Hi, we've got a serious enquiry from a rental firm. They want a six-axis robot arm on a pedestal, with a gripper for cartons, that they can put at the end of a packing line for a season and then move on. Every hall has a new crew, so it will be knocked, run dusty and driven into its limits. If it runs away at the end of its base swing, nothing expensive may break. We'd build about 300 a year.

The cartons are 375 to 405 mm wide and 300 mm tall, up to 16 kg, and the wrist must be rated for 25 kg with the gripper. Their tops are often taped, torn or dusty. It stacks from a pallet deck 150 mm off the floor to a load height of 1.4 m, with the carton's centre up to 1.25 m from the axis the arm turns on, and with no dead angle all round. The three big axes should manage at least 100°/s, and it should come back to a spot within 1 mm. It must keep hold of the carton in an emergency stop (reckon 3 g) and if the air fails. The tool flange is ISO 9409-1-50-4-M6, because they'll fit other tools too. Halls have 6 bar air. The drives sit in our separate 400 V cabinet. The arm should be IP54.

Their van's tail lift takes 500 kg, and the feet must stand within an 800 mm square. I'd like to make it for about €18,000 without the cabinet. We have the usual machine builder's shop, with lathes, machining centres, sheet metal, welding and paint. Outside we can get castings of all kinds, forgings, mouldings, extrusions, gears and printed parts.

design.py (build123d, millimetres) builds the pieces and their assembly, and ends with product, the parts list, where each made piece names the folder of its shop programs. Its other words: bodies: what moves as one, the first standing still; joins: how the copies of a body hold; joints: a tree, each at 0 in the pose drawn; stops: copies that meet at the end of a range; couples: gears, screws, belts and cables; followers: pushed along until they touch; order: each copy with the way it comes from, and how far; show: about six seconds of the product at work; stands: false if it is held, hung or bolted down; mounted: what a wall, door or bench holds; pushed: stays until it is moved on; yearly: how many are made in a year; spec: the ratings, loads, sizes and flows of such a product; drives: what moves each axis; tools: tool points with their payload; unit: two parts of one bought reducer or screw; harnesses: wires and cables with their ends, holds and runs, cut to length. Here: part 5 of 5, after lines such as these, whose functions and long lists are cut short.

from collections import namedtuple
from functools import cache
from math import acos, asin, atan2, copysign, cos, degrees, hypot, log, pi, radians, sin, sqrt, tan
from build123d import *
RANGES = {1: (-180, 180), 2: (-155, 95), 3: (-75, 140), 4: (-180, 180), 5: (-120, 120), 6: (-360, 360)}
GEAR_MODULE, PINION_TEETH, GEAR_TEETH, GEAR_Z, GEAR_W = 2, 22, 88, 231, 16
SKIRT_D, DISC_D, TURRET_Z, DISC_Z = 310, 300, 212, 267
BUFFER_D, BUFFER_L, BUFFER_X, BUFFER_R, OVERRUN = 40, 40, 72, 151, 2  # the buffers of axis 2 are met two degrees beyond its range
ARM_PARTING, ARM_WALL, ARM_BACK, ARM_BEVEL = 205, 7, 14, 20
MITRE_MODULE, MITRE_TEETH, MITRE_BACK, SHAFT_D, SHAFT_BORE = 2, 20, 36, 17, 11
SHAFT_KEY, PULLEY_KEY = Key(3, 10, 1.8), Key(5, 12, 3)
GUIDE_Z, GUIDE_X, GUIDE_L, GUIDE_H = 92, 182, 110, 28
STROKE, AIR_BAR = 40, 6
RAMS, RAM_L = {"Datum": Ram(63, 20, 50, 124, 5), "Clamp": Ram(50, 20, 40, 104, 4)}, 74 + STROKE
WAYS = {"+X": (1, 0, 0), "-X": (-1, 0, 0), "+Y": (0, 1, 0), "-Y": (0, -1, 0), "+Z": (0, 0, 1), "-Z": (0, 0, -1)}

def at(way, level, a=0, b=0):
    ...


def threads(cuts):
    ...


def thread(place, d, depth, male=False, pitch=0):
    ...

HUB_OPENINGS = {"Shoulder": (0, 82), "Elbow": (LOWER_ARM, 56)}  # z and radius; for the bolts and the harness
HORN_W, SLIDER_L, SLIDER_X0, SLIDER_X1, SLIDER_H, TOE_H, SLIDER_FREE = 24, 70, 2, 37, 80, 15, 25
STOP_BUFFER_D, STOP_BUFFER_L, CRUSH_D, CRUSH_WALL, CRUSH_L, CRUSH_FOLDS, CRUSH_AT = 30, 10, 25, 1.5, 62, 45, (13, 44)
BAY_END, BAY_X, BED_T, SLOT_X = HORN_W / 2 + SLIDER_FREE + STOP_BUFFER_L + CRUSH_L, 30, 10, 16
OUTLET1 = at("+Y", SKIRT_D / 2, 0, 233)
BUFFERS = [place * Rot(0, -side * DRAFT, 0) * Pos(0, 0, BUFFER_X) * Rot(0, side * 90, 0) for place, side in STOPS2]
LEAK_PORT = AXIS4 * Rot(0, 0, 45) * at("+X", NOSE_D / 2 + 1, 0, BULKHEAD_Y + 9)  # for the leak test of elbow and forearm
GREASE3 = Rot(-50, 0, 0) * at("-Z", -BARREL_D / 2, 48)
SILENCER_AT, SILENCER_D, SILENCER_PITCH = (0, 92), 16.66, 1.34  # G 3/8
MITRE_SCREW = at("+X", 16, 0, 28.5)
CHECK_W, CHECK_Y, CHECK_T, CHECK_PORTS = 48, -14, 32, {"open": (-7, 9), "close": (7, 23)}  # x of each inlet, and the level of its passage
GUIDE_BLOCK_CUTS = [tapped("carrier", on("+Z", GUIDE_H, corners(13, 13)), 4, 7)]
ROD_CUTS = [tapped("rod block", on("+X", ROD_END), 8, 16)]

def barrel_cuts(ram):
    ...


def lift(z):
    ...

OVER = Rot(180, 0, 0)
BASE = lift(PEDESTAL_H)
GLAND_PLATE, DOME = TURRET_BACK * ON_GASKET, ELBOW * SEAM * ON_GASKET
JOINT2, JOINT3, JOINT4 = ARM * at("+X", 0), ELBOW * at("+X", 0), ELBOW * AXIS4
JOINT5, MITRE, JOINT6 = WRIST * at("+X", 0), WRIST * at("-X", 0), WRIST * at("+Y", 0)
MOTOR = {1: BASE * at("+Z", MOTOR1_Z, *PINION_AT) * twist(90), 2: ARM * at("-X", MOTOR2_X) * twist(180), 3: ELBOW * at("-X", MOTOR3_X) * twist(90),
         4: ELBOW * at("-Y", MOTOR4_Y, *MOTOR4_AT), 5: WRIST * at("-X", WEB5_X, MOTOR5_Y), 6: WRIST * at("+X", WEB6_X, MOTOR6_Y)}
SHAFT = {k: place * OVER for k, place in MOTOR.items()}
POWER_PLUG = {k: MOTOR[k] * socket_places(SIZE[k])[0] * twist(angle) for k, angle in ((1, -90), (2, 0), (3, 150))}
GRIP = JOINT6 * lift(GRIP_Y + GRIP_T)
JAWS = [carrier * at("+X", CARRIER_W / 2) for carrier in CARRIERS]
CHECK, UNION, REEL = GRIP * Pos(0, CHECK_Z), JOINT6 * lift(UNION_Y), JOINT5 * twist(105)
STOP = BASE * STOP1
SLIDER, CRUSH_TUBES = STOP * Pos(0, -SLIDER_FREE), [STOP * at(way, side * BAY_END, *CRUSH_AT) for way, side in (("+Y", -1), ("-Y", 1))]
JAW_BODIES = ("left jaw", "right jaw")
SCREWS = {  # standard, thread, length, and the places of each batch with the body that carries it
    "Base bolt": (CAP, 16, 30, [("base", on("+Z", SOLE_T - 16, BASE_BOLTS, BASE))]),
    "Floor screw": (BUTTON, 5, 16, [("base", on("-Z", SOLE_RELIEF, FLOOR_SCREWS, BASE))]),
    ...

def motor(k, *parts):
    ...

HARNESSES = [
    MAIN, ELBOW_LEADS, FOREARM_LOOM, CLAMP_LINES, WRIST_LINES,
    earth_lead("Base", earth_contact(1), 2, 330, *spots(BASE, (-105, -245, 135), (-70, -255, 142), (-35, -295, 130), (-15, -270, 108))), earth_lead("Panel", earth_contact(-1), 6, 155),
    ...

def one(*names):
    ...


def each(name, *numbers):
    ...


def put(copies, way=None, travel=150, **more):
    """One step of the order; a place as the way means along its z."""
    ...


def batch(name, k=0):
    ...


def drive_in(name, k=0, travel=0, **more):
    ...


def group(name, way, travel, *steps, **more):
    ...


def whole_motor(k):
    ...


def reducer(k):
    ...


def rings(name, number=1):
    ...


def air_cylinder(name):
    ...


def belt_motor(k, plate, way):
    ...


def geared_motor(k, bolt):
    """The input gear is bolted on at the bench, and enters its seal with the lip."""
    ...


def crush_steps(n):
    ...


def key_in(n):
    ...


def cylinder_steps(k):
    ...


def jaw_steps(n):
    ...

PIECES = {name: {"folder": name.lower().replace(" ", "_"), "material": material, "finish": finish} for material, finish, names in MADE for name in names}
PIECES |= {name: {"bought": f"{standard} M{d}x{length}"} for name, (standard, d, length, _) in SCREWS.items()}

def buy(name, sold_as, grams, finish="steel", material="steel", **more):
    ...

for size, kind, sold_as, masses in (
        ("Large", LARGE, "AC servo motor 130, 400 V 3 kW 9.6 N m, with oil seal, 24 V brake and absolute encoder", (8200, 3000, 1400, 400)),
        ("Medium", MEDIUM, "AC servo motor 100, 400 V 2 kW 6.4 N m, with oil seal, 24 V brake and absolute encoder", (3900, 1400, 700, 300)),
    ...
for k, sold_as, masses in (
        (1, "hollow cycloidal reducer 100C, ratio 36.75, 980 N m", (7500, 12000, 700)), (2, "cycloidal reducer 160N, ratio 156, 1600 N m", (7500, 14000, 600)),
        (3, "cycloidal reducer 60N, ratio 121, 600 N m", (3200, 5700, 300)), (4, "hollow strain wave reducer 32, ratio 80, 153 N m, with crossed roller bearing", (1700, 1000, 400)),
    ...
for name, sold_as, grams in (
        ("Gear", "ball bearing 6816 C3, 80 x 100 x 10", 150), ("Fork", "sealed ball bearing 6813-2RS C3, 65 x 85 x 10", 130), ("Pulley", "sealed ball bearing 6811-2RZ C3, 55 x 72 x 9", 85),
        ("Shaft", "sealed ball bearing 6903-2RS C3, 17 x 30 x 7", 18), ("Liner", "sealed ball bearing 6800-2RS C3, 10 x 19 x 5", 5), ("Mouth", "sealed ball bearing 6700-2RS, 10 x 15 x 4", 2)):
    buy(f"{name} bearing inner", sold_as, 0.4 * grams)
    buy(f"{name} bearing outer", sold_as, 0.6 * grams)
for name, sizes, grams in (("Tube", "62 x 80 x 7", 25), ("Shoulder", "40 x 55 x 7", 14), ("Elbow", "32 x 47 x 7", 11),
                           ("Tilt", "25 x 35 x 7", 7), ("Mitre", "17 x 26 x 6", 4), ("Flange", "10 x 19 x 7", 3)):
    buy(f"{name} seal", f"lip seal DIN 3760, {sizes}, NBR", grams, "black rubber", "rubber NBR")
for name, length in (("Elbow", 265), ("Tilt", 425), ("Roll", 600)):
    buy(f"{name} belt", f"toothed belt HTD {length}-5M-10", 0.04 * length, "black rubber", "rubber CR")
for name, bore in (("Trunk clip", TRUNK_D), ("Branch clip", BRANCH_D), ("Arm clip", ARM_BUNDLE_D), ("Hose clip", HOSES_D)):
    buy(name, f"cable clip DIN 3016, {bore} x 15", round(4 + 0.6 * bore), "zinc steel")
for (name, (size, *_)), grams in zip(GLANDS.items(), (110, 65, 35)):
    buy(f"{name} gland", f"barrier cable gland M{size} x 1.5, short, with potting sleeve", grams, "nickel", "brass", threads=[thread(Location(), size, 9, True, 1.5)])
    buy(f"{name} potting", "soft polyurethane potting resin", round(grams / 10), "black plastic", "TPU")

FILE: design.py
for name, (_, r) in HUB_OPENINGS.items():
    buy(f"{name} edge guard", f"rubber edge guard for a wall of {ARM_WALL}, cut to length", round(0.7 * r), "black rubber", "rubber EPDM")
for name, sold_as in (("Power", "heavy-duty connector set 16 B, 40 pins 500 V 16 A, with floor cable"), ("Signal", "heavy-duty connector set 10 B, 42 pins, with floor cable")):
    buy(f"{name} socket", sold_as, 280, "dark grey paint", "aluminium")
    buy(f"{name} hood", sold_as, 450, "#bdbdc0 paint", "aluminium")
for (name, ram), masses in zip(RAMS.items(), ((1000, 260), (680, 190))):
    sold_as = f"pneumatic plate cylinder {ram.bore} x {STROKE}, double acting, long rod, 7 bar, with position sensor 24 V"
    buy(f"{name} sensor", sold_as, 10, "black plastic", "PA6")
    buy(f"{name} cylinder", sold_as, masses[0], "aluminium", "aluminium", threads=threads(barrel_cuts(ram)))
    buy(f"{name} rod", sold_as, masses[1], threads=threads(ROD_CUTS))
for name, grams in (("housing", 90), ("stem", 60)):
    buy(f"Union {name}", "rotary feed-through 30, two air passages 7 bar and four slip rings 24 V 1 A, with a stem for a bore of 9, its hoses and leads", grams, "aluminium", "aluminium")
for hand in ("Left", "Right"):
    buy(f"{hand} mitre gear", f"hardened and ground spiral mitre gear, module 2, 20 teeth, {hand.lower()} hand, bore 17 with keyway", 95, threads=[thread(MITRE_SCREW, 4, 6)])
for name, key, grams in (("Shaft", SHAFT_KEY, 0.7), ("Pulley", PULLEY_KEY, 2)):
    buy(f"{name} key", f"parallel key DIN 6885 A, {key.side} x {key.side} x {key.length}", grams)
buy("Box grommet", "slit multi-hole grommet for a hole of 30", 6, "black rubber", "rubber NBR")
buy("Cup seal", "lip seal 256 x 270 x 8, NBR, cut to size", 35, "black rubber", "rubber NBR")
buy("Mouth seal", "lip seal without spring, G 10 x 15 x 3, NBR", 0.5, "black rubber", "rubber NBR")
buy("Locknut", "locknut DIN 981 KM3, M17 x 1", 13, threads=[thread(lift(5), SHAFT_D, 5, pitch=1)])
buy("Mitre shim", "shim ring DIN 988, 17 x 24, 0.3 to 0.7 as the mesh asks", 1)
buy("Core plug", "core plug DIN 443, 10", 1, "zinc steel")
buy("Earth washer", "serrated lock washer DIN 6798 A 5.3", 0.4, "zinc steel")
buy("Gland nut", "gland locknut M40 x 1.5", 20, "nickel", "brass", threads=[thread(lift(5), 40, 5, pitch=1.5)])
buy("Lifting eye", "eye bolt DIN 580 M12", 170, "zinc steel", threads=[thread(Location(), 12, 20, True)])
buy("Grease plug", "screw plug DIN 908 M10 x 1", 8, "zinc steel", threads=[thread(Location(), 10, 8, True, 1)])
buy("Grease nipple", "grease nipple DIN 71412 A, M10 x 1", 6, "zinc steel", threads=[thread(Location(), 10, 6, True, 1)])
buy("Taper plug", "taper plug DIN 906 M10 x 1", 4, "zinc steel", threads=[thread(Location(), 10, 8, True, 1)])
buy("Buffer", f"urethane buffer {BUFFER_D} x {BUFFER_L} on an M8 stud", 80, "light grey plastic", threads=[thread(Location(), 8, 11, True)])
buy("Stop buffer", f"urethane buffer {STOP_BUFFER_D} x {STOP_BUFFER_L}, 90 Shore A, on an M8 stud", 22, "light grey plastic", threads=[thread(Location(), 8, 6, True)])
buy("Stop pin", "hardened stop pin M16 in a urethane sleeve, 30 x 22", 90, "light grey plastic", threads=[thread(Location(), 16, 20, True)])
buy("Air fitting", "self-sealing bulkhead push-in fitting for 6 mm hose, M12 x 1", 30, "nickel", "brass", threads=[thread(Location(), 12, 14, True, 1)])
buy("Vent", "pressure vent M12 x 1, IP67", 12, "light grey plastic", "PA6", threads=[thread(Location(), 12, 6, True, 1)])
buy("User socket", "flange socket, 8 pins, key N, sealed when open", 30, "dark grey paint", "aluminium")
buy("Service socket", "flange socket, 3 pins, key W, sealed when open", 28, "dark grey paint", "aluminium")
buy("Battery pack", "encoder battery 3.6 V, three lithium cells ER14250 in a closed holder, each with its Schottky protection diode and fuse, with lead", 45, "blue plastic", "ABS")
buy("Power plug", "angled motor plug M23, 6 pins 630 V 28 A", 120, "black paint", "zinc", threads=[thread(Location(), 23, 7, pitch=1)])
buy("Encoder plug", "encoder plug M12, 8 pins", 15, "black paint", "zinc", threads=[thread(Location(), 12, 6, pitch=1)])
buy("Valve", "5/2 solenoid valve 24 V 1 W, bistable, 7 bar, with silencers, inlet check valve, pressure switch and two sensor inputs", 220, "aluminium", "aluminium")
buy("Check block", "double pilot-operated check valve, 7 bar, with push-in ports for 3 mm hose", 80, "aluminium", "aluminium")
buy("Guide rail", f"linear ball guide 15, {GUIDE_L} long", 157)
buy("Guide block", f"linear ball guide 15, {GUIDE_L} long", 180, "#9c3a32 plastic", threads=threads(GUIDE_BLOCK_CUTS))
buy("Pinion washer", "washer DIN 440 M6", 5)
buy("Silencer", "exhaust silencer G 3/8, sintered bronze", 45, "nickel", "brass", threads=[thread(Location(), SILENCER_D, 10, True, SILENCER_PITCH)])
buy("Silencer nut", "flat locknut G 3/8", 9, "nickel", "brass", threads=[thread(lift(5), SILENCER_D, 5, pitch=SILENCER_PITCH)])
PIECES |= {name: {"bought": sold_as} for name, sold_as in {
    "Dowel": "ISO2338 8x24", "Tool dowel": "ISO2338 6x36", "Standoff": "STANDOFF M3x8", "Tube O-ring": "ORING 62x2.5",
    "Turret O-ring": "ORING 196x2.5", "Shoulder O-ring": "ORING 198x2.5", "Elbow O-ring": "ORING 146x2.5", "Nose O-ring": "ORING 116x2.5", "Liner O-ring": "ORING 10x1.5"}.items()}

BODIES = {
    "base": one("Base"),
    "stop slider": one("Stop slider"),
    "turret": [*one("Turret", "Reducer 1 case", "Gear bearing outer", "Tube seal", "Turret O-ring", "Reducer 2 case", "Shoulder seal", "Shoulder O-ring", "Gland plate",
                    "Gland gasket", "Turret gland", "Turret potting", "Gland nut", "Harness bracket", "Branch clip"), "Dowel-3", "Dowel-4", *motor(1), *motor(2), "Taper plug-4",
               *(copy for name in ("Power plug", "Encoder plug", "Arm clip", "Grease plug", "Buffer") for copy in each(name, 1, 2))],
    "lower arm": [*one("Lower arm", "Reducer 2 output", "Reducer 3 output", "Shoulder edge guard", "Elbow edge guard"), *each("Taper plug", 1, 2), *each("Arm clip", 3, 4), "Earth washer-5"],
    "elbow": [*one("Elbow", "Dome", "Dome gasket", "Reducer 3 case", "Elbow seal", "Elbow O-ring", "Elbow gland", "Elbow potting", "Lead bracket", "Elbow motor plate", "Elbow belt",
                   "Reducer 4 case", "Nose O-ring", "Pulley carrier", "Pulley bearing outer"), *(copy for name in ("Lead gland", "Lead potting", "Stop pin") for copy in each(name, 1, 2)),
              "Twist bracket-1", "Branch clip-3", "Power plug-3", "Encoder plug-3", "Grease plug-3", "Grease nipple-1", *motor(3), *motor(4)],
    "forearm": [*one("Forearm", "Reducer 4 output", "Cable sleeve", "Tilt belt", "Roll belt", "Bearing cartridge", "Reducer 5 case", "Fork bearing outer", "Box floor", "Valve", "Valve box"),
                "Bearing retainer-1", "Tilt seal-1", "Box grommet-1", "Silencer-1", "Silencer nut-1", "Branch clip-2", *each("Hose clip", 1, 2),
                *(copy for name in ("Side cover", "Cover gasket", "Wrist motor plate", "Shaft bearing outer") for copy in each(name, 1, 2)), *motor(5), *motor(6)],
    "wrist": [*one("Wrist", "Reducer 5 output", "Trunnion", "Fork bearing inner", "Mitre seal", "Reducer 6 case", "Bearing spacer", "Tilt liner", "Conduit bend", "Roll liner", "Union stem",
                   "Hose reel", "Liner collar", "Liner bearing inner", "Mouth bearing inner"), "Grease plug-4", "Taper plug-3", *each("Liner O-ring", 1, 2, 3), *each("Shaft bearing outer", 3, 4, 5, 6)],
    "hand": [*one("Tool flange", "Flange seal", "Reducer 6 output", "Tool dowel", "Adapter", "Union housing", "Gripper plate", "Check block", "Datum cylinder", "Clamp cylinder",
                  "Datum sensor", "Clamp sensor"), *each("Guide rail", 1, 2, 3, 4), *each("Edge bar", 1, 2)],
    **{body: [*(f"{name}-{n}" for name in ("Jaw", "Jaw carrier", "Rod block")), f"{ram} rod-1", *(copy for name in ("Guide block", "Jaw pad") for copy in each(name, 2 * n - 1, 2 * n))]
       for n, (body, ram) in enumerate(zip(JAW_BODIES, RAMS), 1)},
    "centre gear": one("Centre gear", "Reducer 1 input", "Gear bearing inner"),
    "rotor 1": motor(1, "rotor") + one("Pinion", "Pinion washer"),
    **{f"rotor {k}": motor(k, "rotor") + one(f"Reducer {k} input") for k in (2, 3)},
    **{f"rotor {k}": [*motor(k, "rotor"), f"Motor pulley-{k - 3}", f"Pulley washer-{k - 3}"] for k in (4, 5, 6)},
    "input 4": one("Large pulley", "Reducer 4 input", "Pulley key", "Pulley bearing inner"),
    "input 5": one("Tilt shaft", "Reducer 5 input", "Shaft key", "Locknut", "Liner bearing outer") + each("Shaft bearing inner", 1, 2),
    "mitre shaft": [*one("Mitre shaft", "Left mitre gear", "Mitre shim", "Core plug"), "Shaft key-2", *each("Shaft bearing inner", 3, 4)],
    "input 6": [*one("Roll shaft", "Reducer 6 input", "Right mitre gear", "Mouth bearing outer", "Mouth seal"), "Mitre shim-2", "Locknut-2",
                *each("Shaft key", 3, 4), *each("Shaft bearing inner", 5, 6)]}
for name, (*_, batches) in SCREWS.items():
    for k, (body, _) in enumerate(batches):
        BODIES[body] += batch(name, k)

RAIL_LEGS = {1: (1, 3), 2: (3, 4), 3: (2, 4), 4: (1, 2)}
JOINS = [  # the pedestal's seams are MAG fillet welds
    *([f"Leg-{k}", other, "weld"] for k in range(1, 5) for other in (f"Foot plate-{k}", "Pedestal top-1")),
    *([f"Gusset-{k + 1}", f"{other}-{k // 4 + 1}", "weld"] for k in range(16) for other in ("Leg", "Foot plate")),
    *([f"Rail-{k}", other, "weld"] for k, legs in RAIL_LEGS.items() for other in (*each("Leg", *legs), "Pedestal top-1")),
    *([a, b, "press"] for a, b in (
        ("Dowel-1", "Pedestal top-1"), ("Dowel-2", "Pedestal top-1"), ("Dowel-3", "Reducer 1 case-1"), ("Dowel-4", "Reducer 1 case-1"), ("Tool dowel-1", "Adapter-1"),
        ("Tube lining-1", "Cable tube-1"), ("Core plug-1", "Mitre shaft-1"), ("Box grommet-1", "Box floor-1"),
        ("Gear bearing inner-1", "Centre gear-1"), ("Fork bearing inner-1", "Trunnion-1"), ("Pulley bearing inner-1", "Large pulley-1"), ("Liner bearing outer-1", "Tilt shaft-1"),
        ("Cup seal-1", "Reducer cup-1"), ("Tube seal-1", "Turret-1"), ("Shoulder seal-1", "Turret-1"), ("Elbow seal-1", "Elbow-1"), ("Tilt seal-1", "Bearing cartridge-1"),
        ("Mitre seal-1", "Trunnion-1"), ("Flange seal-1", "Tool flange-1"), ("Mouth seal-1", "Roll shaft-1"), ("Mouth bearing outer-1", "Roll shaft-1"),
        *((copy, "User plate-1") for copy in each("Standoff", 1, 2, 3, 4)))),
    *([f"Shaft bearing inner-{2 * k + n}", shaft, "press"] for k, shaft in enumerate(one("Tilt shaft", "Mitre shaft", "Roll shaft")) for n in (1, 2)),
    [*one("Tube O-ring", "Reducer cup"), "press"],  # the O-ring stays in its bore by its squeeze
    *([*one(a, b), "glue"] for a, b in (  # retaining compound
        ("Liner collar", "Tilt liner"), ("Liner bearing inner", "Tilt liner"), ("Left mitre gear", "Mitre shaft"), ("Right mitre gear", "Roll shaft"))),
    *([f"{name} edge guard-1", "Lower arm-1", "glue"] for name in HUB_OPENINGS),
    *([f"{name} potting-{n}", f"{name} gland-{n}", "glue"] for name, n in (("Turret", 1), ("Elbow", 1), ("Lead", 1), ("Lead", 2))),
    *([f"Jaw pad-{n}", f"Jaw-{(n + 1) // 2}", "glue"] for n in (1, 2, 3, 4))]


def hinge(name, carrier, body, place, **more):
    return {"name": name, "type": "hinge", "on": carrier, "moves": body, "at": place.position, "axis": Plane(place).z_dir, **more}


LINKS = ["base", "turret", "lower arm", "elbow", "forearm", "wrist", "hand"]
JOINTS = [  # the ranges are the bare arm's; with this clamp on, the controller keeps axis 5 between -100 and 70
    *(hinge(f"axis {k}", LINKS[k - 1], LINKS[k], place, range=RANGES[k]) for k, place in enumerate((BASE * lift(TURRET_Z), JOINT2, JOINT3, JOINT4, JOINT5, JOINT6), 1)),
    *(hinge(body, carrier, body, place) for body, carrier, place in (
        ("centre gear", "turret", BASE * lift(GEAR_Z)), ("rotor 1", "turret", MOTOR[1]), ("rotor 2", "turret", SHAFT[2]), ("rotor 3", "elbow", SHAFT[3]),
        ("input 4", "elbow", JOINT4), ("rotor 4", "elbow", SHAFT[4]), ("input 5", "forearm", JOINT5), ("rotor 5", "forearm", SHAFT[5]),
        ("input 6", "wrist", JOINT6), ("mitre shaft", "wrist", MITRE), ("rotor 6", "forearm", SHAFT[6]))),
    {"name": "stop slider", "type": "slide", "on": "base", "moves": "stop slider", "at": (SLIDER * Pos(SLOT_X, 0, BED_T)).position, "axis": Plane(STOP).y_dir, "range": [0, 2 * SLIDER_FREE]},
    *({"name": body, "type": "slide", "on": "hand", "moves": body, "at": jaw.position, "axis": -Plane(jaw).z_dir, "range": [0, STROKE]} for body, jaw in zip(JAW_BODIES, JAWS))]

ORDER = [  # the belts are slipped over their pulleys, and tensioned at the motor plates before these are screwed fast; they stand here as wound
    put("Pedestal top-1"), put(each("Leg", 1, 2, 3, 4), "-Z", 50), put(each("Rail", 1, 3), "-Z", 360), put(each("Rail", 2, 4), "-Z", 360), put(each("Foot plate", 1, 2, 3, 4), "-Z", 50),
    *(put(each("Gusset", *range(k, 17, 4)), way, 70) for k, way in enumerate(("+X", "+Y", "-X", "-Y"), 1)), put(each("Dowel", 1, 2), "+Z", 30),
    *group("base", "+Z", 60, put("Base-1"), put("Base floor-1", "-Z", 30), drive_in("Floor screw"), put("Loom bracket-1", "+Z", 200), drive_in("Floor bracket screw", travel=200),
           put("Earth washer-9", "+Z", 30), drive_in("Earth screw", 2), put(each("Lifting eye", 1, 2, 3, 4), "+Z", 60)), drive_in("Base bolt"),
    *group("stop", "+Z", 60, put("Stop block-1"), put("Stop slider-1", STOP * at("-X", 0), 50), drive_in("Slider screw"), *crush_steps(1), *crush_steps(2)), drive_in("Stop screw"),
    *group("cup", "+Z", 100, put("Reducer cup-1"), put(reducer(1), "+Z", 80), drive_in("Carrier bolt"), put("Tube O-ring-1", "-Z", 30), put("Cable tube-1", "-Z", 170),
           drive_in("Tube screw"), put("Tube lining-1", "+Z", 170), put("Cup seal-1", "+Z", 80), put("Turret O-ring-1", "+Z", 80), put(each("Dowel", 3, 4), "+Z", 30)), drive_in("Cup screw"),
    put("Centre gear-1", "+Z", 60), drive_in("Gear screw"), put(rings("Gear"), "+Z", 40),
    *group("turret", "+Z", 100, put("Turret-1"), put("Tube seal-1", "-Z", 80), put("Shoulder seal-1", "-X", 160), put(each("Grease plug", 1, 2), "+Z", 30),
           put("Taper plug-4", OUTLET1, 30), *(put(f"Buffer-{n}", place, 30) for n, place in enumerate(BUFFERS, 1))), drive_in("Turret bolt"),
    *group("motor 1", "+Z", 400, put(whole_motor(1)), put("Pinion-1", "-Z", 60), put("Pinion washer-1", "-Z", 30), drive_in("Pinion screw")), drive_in("Motor screw", 0, 200),
    *group("reducer 2", "+X", 200, put(reducer(2)[:2]), put("Shoulder O-ring-1", "-X", 90)), drive_in("Reducer screw", 0),
    *geared_motor(2, "Shoulder draw bolt"), drive_in("Motor screw", 1, 240),
    *group("lower arm", "+X", 200, put("Lower arm-1"), *(put(f"{name} edge guard-1", in_place="wound") for name in HUB_OPENINGS),
           put(each("Taper plug", 1, 2), "+X")), drive_in("Shoulder bolt", travel=170),
    *group("elbow", "-X", 200, put("Elbow-1"), put("Elbow seal-1", "-X", 180), put("Grease plug-3", LEAK_PORT, 30), put("Grease nipple-1", GREASE3, 30), put(each("Stop pin", 1, 2), "+X", 40),
           *group("reducer 3", "+X", 150, put(reducer(3)[:2]), put("Elbow O-ring-1", "-X", 70)), drive_in("Reducer screw", 1)), drive_in("Elbow bolt", travel=150),
    *geared_motor(3, "Elbow draw bolt"), drive_in("Motor screw", 2, 200),
    *group("forearm", "+Y", 170, put("Forearm-1"),
           *group("wrist", None, 0, put("Wrist-1"),
                  *group("roll shaft", "+Y", 90, put("Roll shaft-1"), put(rings("Mouth"), "-Y", 20), put("Mouth seal-1", "-Y", 20),
                         put(rings("Shaft", 5), "-Y", 50), put(rings("Shaft", 6), "-Y", 50), put("Mitre shim-2", "-Y", 40), key_in(3), key_in(4)),
                  put("Right mitre gear-1", path=[[0, -22, 0], [90, 0, 0]]), drive_in("Mitre set screw", 1, 60), put("Bearing spacer-1", "+Y", 60),
                  put(reducer(6)[2], "+Y", 40), put("Locknut-2", "+Y", 20), put(reducer(6)[:2], "+Y", 50), drive_in("Snout screw"),
                  *group("tool flange", "+Y", 30, put("Tool flange-1"), put("Flange seal-1", "-Y", 20)), drive_in("Flange screw"),
                  put("Roll liner-1", "+Y", 130),
                  *group("bend", None, 0, put("Conduit bend-1"), put("Liner O-ring-1", "+Y", 20), put("Liner O-ring-2", "+X", 20), path=[[0, -10, 0], [90, 0, 0]]),
                  *group("reducer 5", "+X", 60, put(reducer(5)[:2]), put("Liner O-ring-3", "-X", 20)), drive_in("Tilt screw"),
                  put("Taper plug-3", "-Z", 30), path=[[-3, 0, 0], [0, 130, 0]]),
           *group("trunnion", "-X", 110, put("Trunnion-1"), put(rings("Fork"), "+X", 60), put("Mitre seal-1", "+X", 30),
                  *group("mitre shaft", "-X", 90, put("Mitre shaft-1"), put(rings("Shaft", 3), "+X", 80), put("Core plug-1", "-X", 20)),
                  put(rings("Shaft", 4), "+X", 40), put("Mitre shim-1", "+X", 30), key_in(2), put("Left mitre gear-1", "+X", 40), drive_in("Mitre set screw", 0),
                  lead=-216, at=MITRE.position), drive_in("Trunnion screw"),  # the spiral teeth turn into mesh
           *group("cartridge", "+X", 100, put("Bearing cartridge-1"), put("Tilt seal-1", "-X", 20),
                  *group("tilt shaft", "+X", 70, put("Tilt shaft-1"), put("Bearing retainer-1", "-X", 60), put(rings("Shaft", 1), "-X", 60), put(rings("Shaft", 2), "-X", 60)),
                  key_in(1), put(reducer(5)[2], "-X", 40), put("Locknut-1", "-X", 20)),
           drive_in("Cartridge screw"), put("Grease plug-4", "+Z", 30),
           *group("tilt liner", "+X", 100, put("Tilt liner-1"), put("Liner collar-1", "+X", 20), put(rings("Liner"), "-X", 100)),
           *group("reducer 4", "-Y", 50, put(reducer(4)), put("Cable sleeve-1", "+Y", 170), drive_in("Sleeve screw"), put("Pulley key-1", "-X", 30),
                  *group("large pulley", "-Y", 100, put("Large pulley-1"), put(rings("Pulley"), "-Y", 40)), drive_in("Pulley set screw", 0), drive_in("Pulley set screw", 1)),
           drive_in("Root screw", travel=80), put("Nose O-ring-1", "-Y", 120)), put("Pulley carrier-1", "-Y", 280), drive_in("Bulkhead screw", travel=280),
    *belt_motor(4, "Elbow motor plate-1", "-Y"), put("Elbow belt-1", in_place="wound"), drive_in("Elbow plate screw", travel=160),
    *belt_motor(5, "Wrist motor plate-1", "+X"), put("Tilt belt-1", in_place="wound"), drive_in("Wrist plate screw", 0), put("Hose reel-1", "+X", 30), drive_in("Reel screw"),
    put("Box floor-1", "+Z", 40), drive_in("Box screw"), put("Valve-1", "+Z", 40), drive_in("Valve screw", travel=80),
    put("Twist bracket-1", "-Y", 200), drive_in("Bracket screw", 1, 200), put("Harness bracket-1", "+X", 60), drive_in("Bracket screw", 0),
    put("Gland gasket-1", GLAND_PLATE, 30),
    *group("gland plate", GLAND_PLATE, 60, put("Gland plate-1"), put("Turret gland-1", GLAND_PLATE, 30), put("Gland nut-1", GLAND_PLATE * OVER, 20)), drive_in("Gland plate screw"),
    *(put([f"Power plug-{k}", f"Encoder plug-{k}"], POWER_PLUG[k], 20) for k in (1, 2, 3)),
    put("Elbow gland-1", "+X", 30), put("Lead bracket-1", "-X", 60), drive_in("Lead bracket screw"), put("Lead gland-1", "-X", 30), put("Lead gland-2", "+Z", 30),
    # Each harness comes with its clips on it, and these are screwed down once it is laid.
    put("Branch clip-2", "+X", 130), put("Branch clip-3", "-Y", 100), drive_in("Clip screw", 4, 130), drive_in("Short clip screw", 2),
    # Motor 5 is plugged in through the window of motor 6.
    *belt_motor(6, "Wrist motor plate-2", "-X"), put("Roll belt-1", in_place="wound"), drive_in("Wrist plate screw", 1),
    put(["Branch clip-1", "Arm clip-1"], "+Z", 40), put("Arm clip-2", "+X", 40), put(each("Arm clip", 3, 4), "-X", 100), put("Trunk clip-1", "-Y", 130),
    drive_in("Short clip screw", 0, 130), drive_in("Short clip screw", 1), drive_in("Clip screw", 0), drive_in("Clip screw", 1), drive_in("Clip screw", 2, 100), drive_in("Clip screw", 3, 100),
    put("Earth washer-5", "-X", 100), drive_in("Earth screw", 1, 100),
    *(put(copy, in_place="poured") for copy in (*one("Turret potting", "Elbow potting"), *each("Lead potting", 1, 2))),
    put("Adapter-1", "+Y", 30), drive_in("Adapter screw"), put("Tool dowel-1", "+Y", 50), put(each("Hose clip", 1, 2), "+X", 60),
    put(one("Union housing", "Union stem"), "+Y", 50), drive_in("Union set screw", travel=50), drive_in("Clip screw", 5, 60), drive_in("Clip screw", 6, 60), put("Box grommet-1", "+Z", 30),
    *group("gripper", "+Y", 70, put("Gripper plate-1"), put(each("Edge bar", 1, 2), "+Y", 30), drive_in("Bar screw"),
           *(put([f"Guide rail-{n}", f"Guide block-{n}"], "+Y", 50) for n in (1, 2, 3, 4)),
           put(batch("Guide screw")[:4], "+Y", 50),
           put(batch("Guide screw")[4:], "+Y", 50, aside={f"Guide block-{n}": [45 if n < 3 else -45, 0, 0] for n in (1, 2, 3, 4)}),
           put("Check block-1", "+Y", 50), drive_in("Check screw"),
           *cylinder_steps(0), *cylinder_steps(1), drive_in("Cylinder screw"), *jaw_steps(1), *jaw_steps(2)), drive_in("Gripper screw", travel=70),
    put("Housing gasket-1", "-Y", 150), put("Connector housing-1", "-Y", 150), drive_in("Housing screw", travel=120),
    put(each("Earth washer", 1, 2, 3, 4), "-Y", 110), drive_in("Earth screw", 0, 110), put("Housing gasket-2", "-Y", 60),
    *group("panel", "-Y", 60, put("Panel-1"), put(one("Power socket", "Power hood"), "-Y", 30), put(one("Signal socket", "Signal hood"), "-Y", 20), drive_in("Socket screw", travel=90),
           put([*each("Air fitting", 1, 2), "Vent-1"], "-Y", 30), put(each("Earth washer", 6, 7), "+Y", 30), drive_in("Panel earth screw"),
           put(one("User gasket", "Hatch gasket"), "-Y", 30),
           *group("user plate", "-Y", 40, put("User plate-1"), put(each("Standoff", 1, 2, 3, 4), "-Y", 20), put(one("User socket", "Service socket"), "-Y", 30), drive_in("User screw", 0),
                  put("Battery board-1", "+Y", 20), drive_in("User screw", 1)), drive_in("Lid screw", 0), put("Earth washer-8", "+Y", 30), drive_in("Panel earth screw", 1),
           *group("hatch", "-Y", 40, put("Battery hatch-1"), put("Battery pack-1", "+Y", 20), drive_in("Pack screw")), drive_in("Lid screw", 1)), drive_in("Panel screw", travel=120),
    put("Cover gasket-1", "+X", 40), put("Side cover-1", "+X", 40), drive_in("Cover screw", 0), drive_in("Port screw", 0),
    put("Cover gasket-2", "-X", 40), put("Side cover-2", "-X", 40), drive_in("Cover screw", 1), drive_in("Port screw", 1),
    put("Dome gasket-1", DOME, 120), put("Dome-1", DOME, 120), drive_in("Dome screw", travel=90), *group("hood", "+Z", 100, put("Valve box-1"), put("Silencer-1", "-Y", 40), put("Silencer nut-1", "+Y", 20)), drive_in("Hood screw", 0), drive_in("Hood screw", 1)]

# Motor torque times ratio, at 80% through the cycloidal reducers and 75% through the strain wave ones, or the reducer's rating where that is less.
DRIVES = {1: (750, 2200, 180), 2: (1195, 3500, 170), 3: (600, 1500, 180), 4: (101, 300, 335), 5: (87, 217, 275), 6: (44, 96, 440)}  # N m rated and peak, degrees a second
# The jaws close on the rod side. With 990 N on the rubber pads (friction 0.7), shear and twist together slip the carton at 905 N; at 3 g it asks 471 N.
# The datum jaw's 1682 N leave 692 N on its stop, where carton and jaws ask 560 N at 3 g.
PULL, PUSH = ({name: round(AIR_BAR / 10 * pi / 4 * (ram.bore ** 2 - rods * ram.rod ** 2)) for name, ram in RAMS.items()} for rods in (1, 0))
CARTON_KG, CARTON_DEPTH = 16, 300  # with the clamp's own 9 kg, the 25 kg that the flange is rated for
CARTON = GRIP * lift(RAMS["Datum"].thick - RAMS["Datum"].sunk + 1 + CARTON_DEPTH / 2)  # held level at 3 g, it asks 214 N m of axis 5, and tilts reducer 6 with 136 N m
PICK = {"axis 2": -32, "axis 3": 8, "axis 5": -66}
CARRY = {"axis 2": -8, "axis 3": 10, "axis 5": -92}

product = {
    "name": "Six-axis palletising robot on a pedestal",
    "yearly": 300,
    "pieces": PIECES,
    "bodies": BODIES,
    "joins": JOINS,
    "joints": JOINTS,
    "stops": [{"joint": body, "at": end, "between": air_cylinder(name)[::-1]} for body, name in zip(JAW_BODIES, RAMS) for end in (0, STROKE)]
    + [{"joint": "stop slider", "at": end, "between": ["Stop slider-1", f"Stop buffer-{n}"]} for n, end in enumerate((0, 2 * SLIDER_FREE), 1)],
    "followers": [{"joint": "stop slider", "between": one("Stop slider", "Turret"), "pushed": True}],
    "couples": [
        *({"follows": body, "drive": f"axis {k}", "ratio": ratio, "between": reducer(k)[:0:-1], "unit": True}
          for k, (body, ratio) in enumerate((("centre gear", -36.75), ("rotor 2", 156), ("rotor 3", -121), ("input 4", -80), ("input 5", -120), ("input 6", -80)), 1)),
        {"follows": "rotor 1", "drive": "centre gear", "ratio": -GEAR_TEETH / PINION_TEETH, "between": one("Pinion", "Centre gear")},
        {"follows": "mitre shaft", "drive": "input 6", "ratio": -1, "between": one("Left mitre gear", "Right mitre gear")},
        {"follows": "rotor 4", "drive": "input 4", "between": ["Motor pulley-1", "Large pulley-1"], "belt": "Elbow belt-1"},
        {"follows": "rotor 5", "drive": "input 5", "between": ["Motor pulley-2", "Tilt shaft-1"], "belt": "Tilt belt-1"},
        {"follows": "rotor 6", "drive": "mitre shaft", "between": ["Motor pulley-3", "Mitre shaft-1"], "belt": "Roll belt-1"}],
    "drives": [
        *({"joint": f"axis {k}", "by": motor(k, "stator", "rotor"), "rated": rated, "peak": peak, "speed": speed, "brake": True, **({"with": "axis 5"} if k == 6 else {})}
          for k, (rated, peak, speed) in DRIVES.items()),
        *({"joint": body, "by": air_cylinder(name), "rated": PULL[name], "peak": PUSH[name], "speed": 60} for body, name in zip(JAW_BODIES, RAMS))],
    "tools": [{"on": "Gripper plate-1", "at": CARTON.position, "payload_kg": CARTON_KG}],
    "harnesses": HARNESSES,
    "order": ORDER,
    "show": [
        {"move": {"axis 1": 70, **PICK}, "seconds": 1.3},
        {"move": dict.fromkeys(JAW_BODIES, STROKE), "seconds": 1},
        {"move": CARRY, "seconds": 0.6},
        {"move": {"axis 1": -80, "axis 6": 90}, "seconds": 1.3},
        {"move": PICK, "seconds": 0.6},
        {"move": dict.fromkeys(JAW_BODIES, 0), "seconds": 0.7},
        {"move": {"axis 1": -40, "axis 2": 5, "axis 3": 20, "axis 4": 90, "axis 5": -30}, "seconds": 0.8},
        {"move": {f"axis {k}": 0 for k in RANGES}, "seconds": 0.8}],
    "stands": False,
    "mounted": each("Foot plate", 1, 2, 3, 4),
    "spec": {"grams": 421000, "volts": 400, "ip": 54, "mates": [["Tool flange-1", "PCD 50"]],
             "flows": [{"of": "air", "bar": AIR_BAR, "in": (CHECK * Pos(x, CHECK_Y + 1, z)).position, "out": (CHECK * Pos(side * (CHECK_W / 2 - 1), CHECK_Y / 2, z)).position, "bore": 2}
                       for x, z in CHECK_PORTS.values() for side in (1, -1)],
             "loads": [{"on": "Gripper plate-1", "newtons": round(3 * 9.81 * CARTON_KG), "way": WAYS["-Z"], "at": CARTON.position},
                       {"on": "Jaw-2", "newtons": PULL["Clamp"], "way": Plane(JAWS[1]).z_dir}]}}
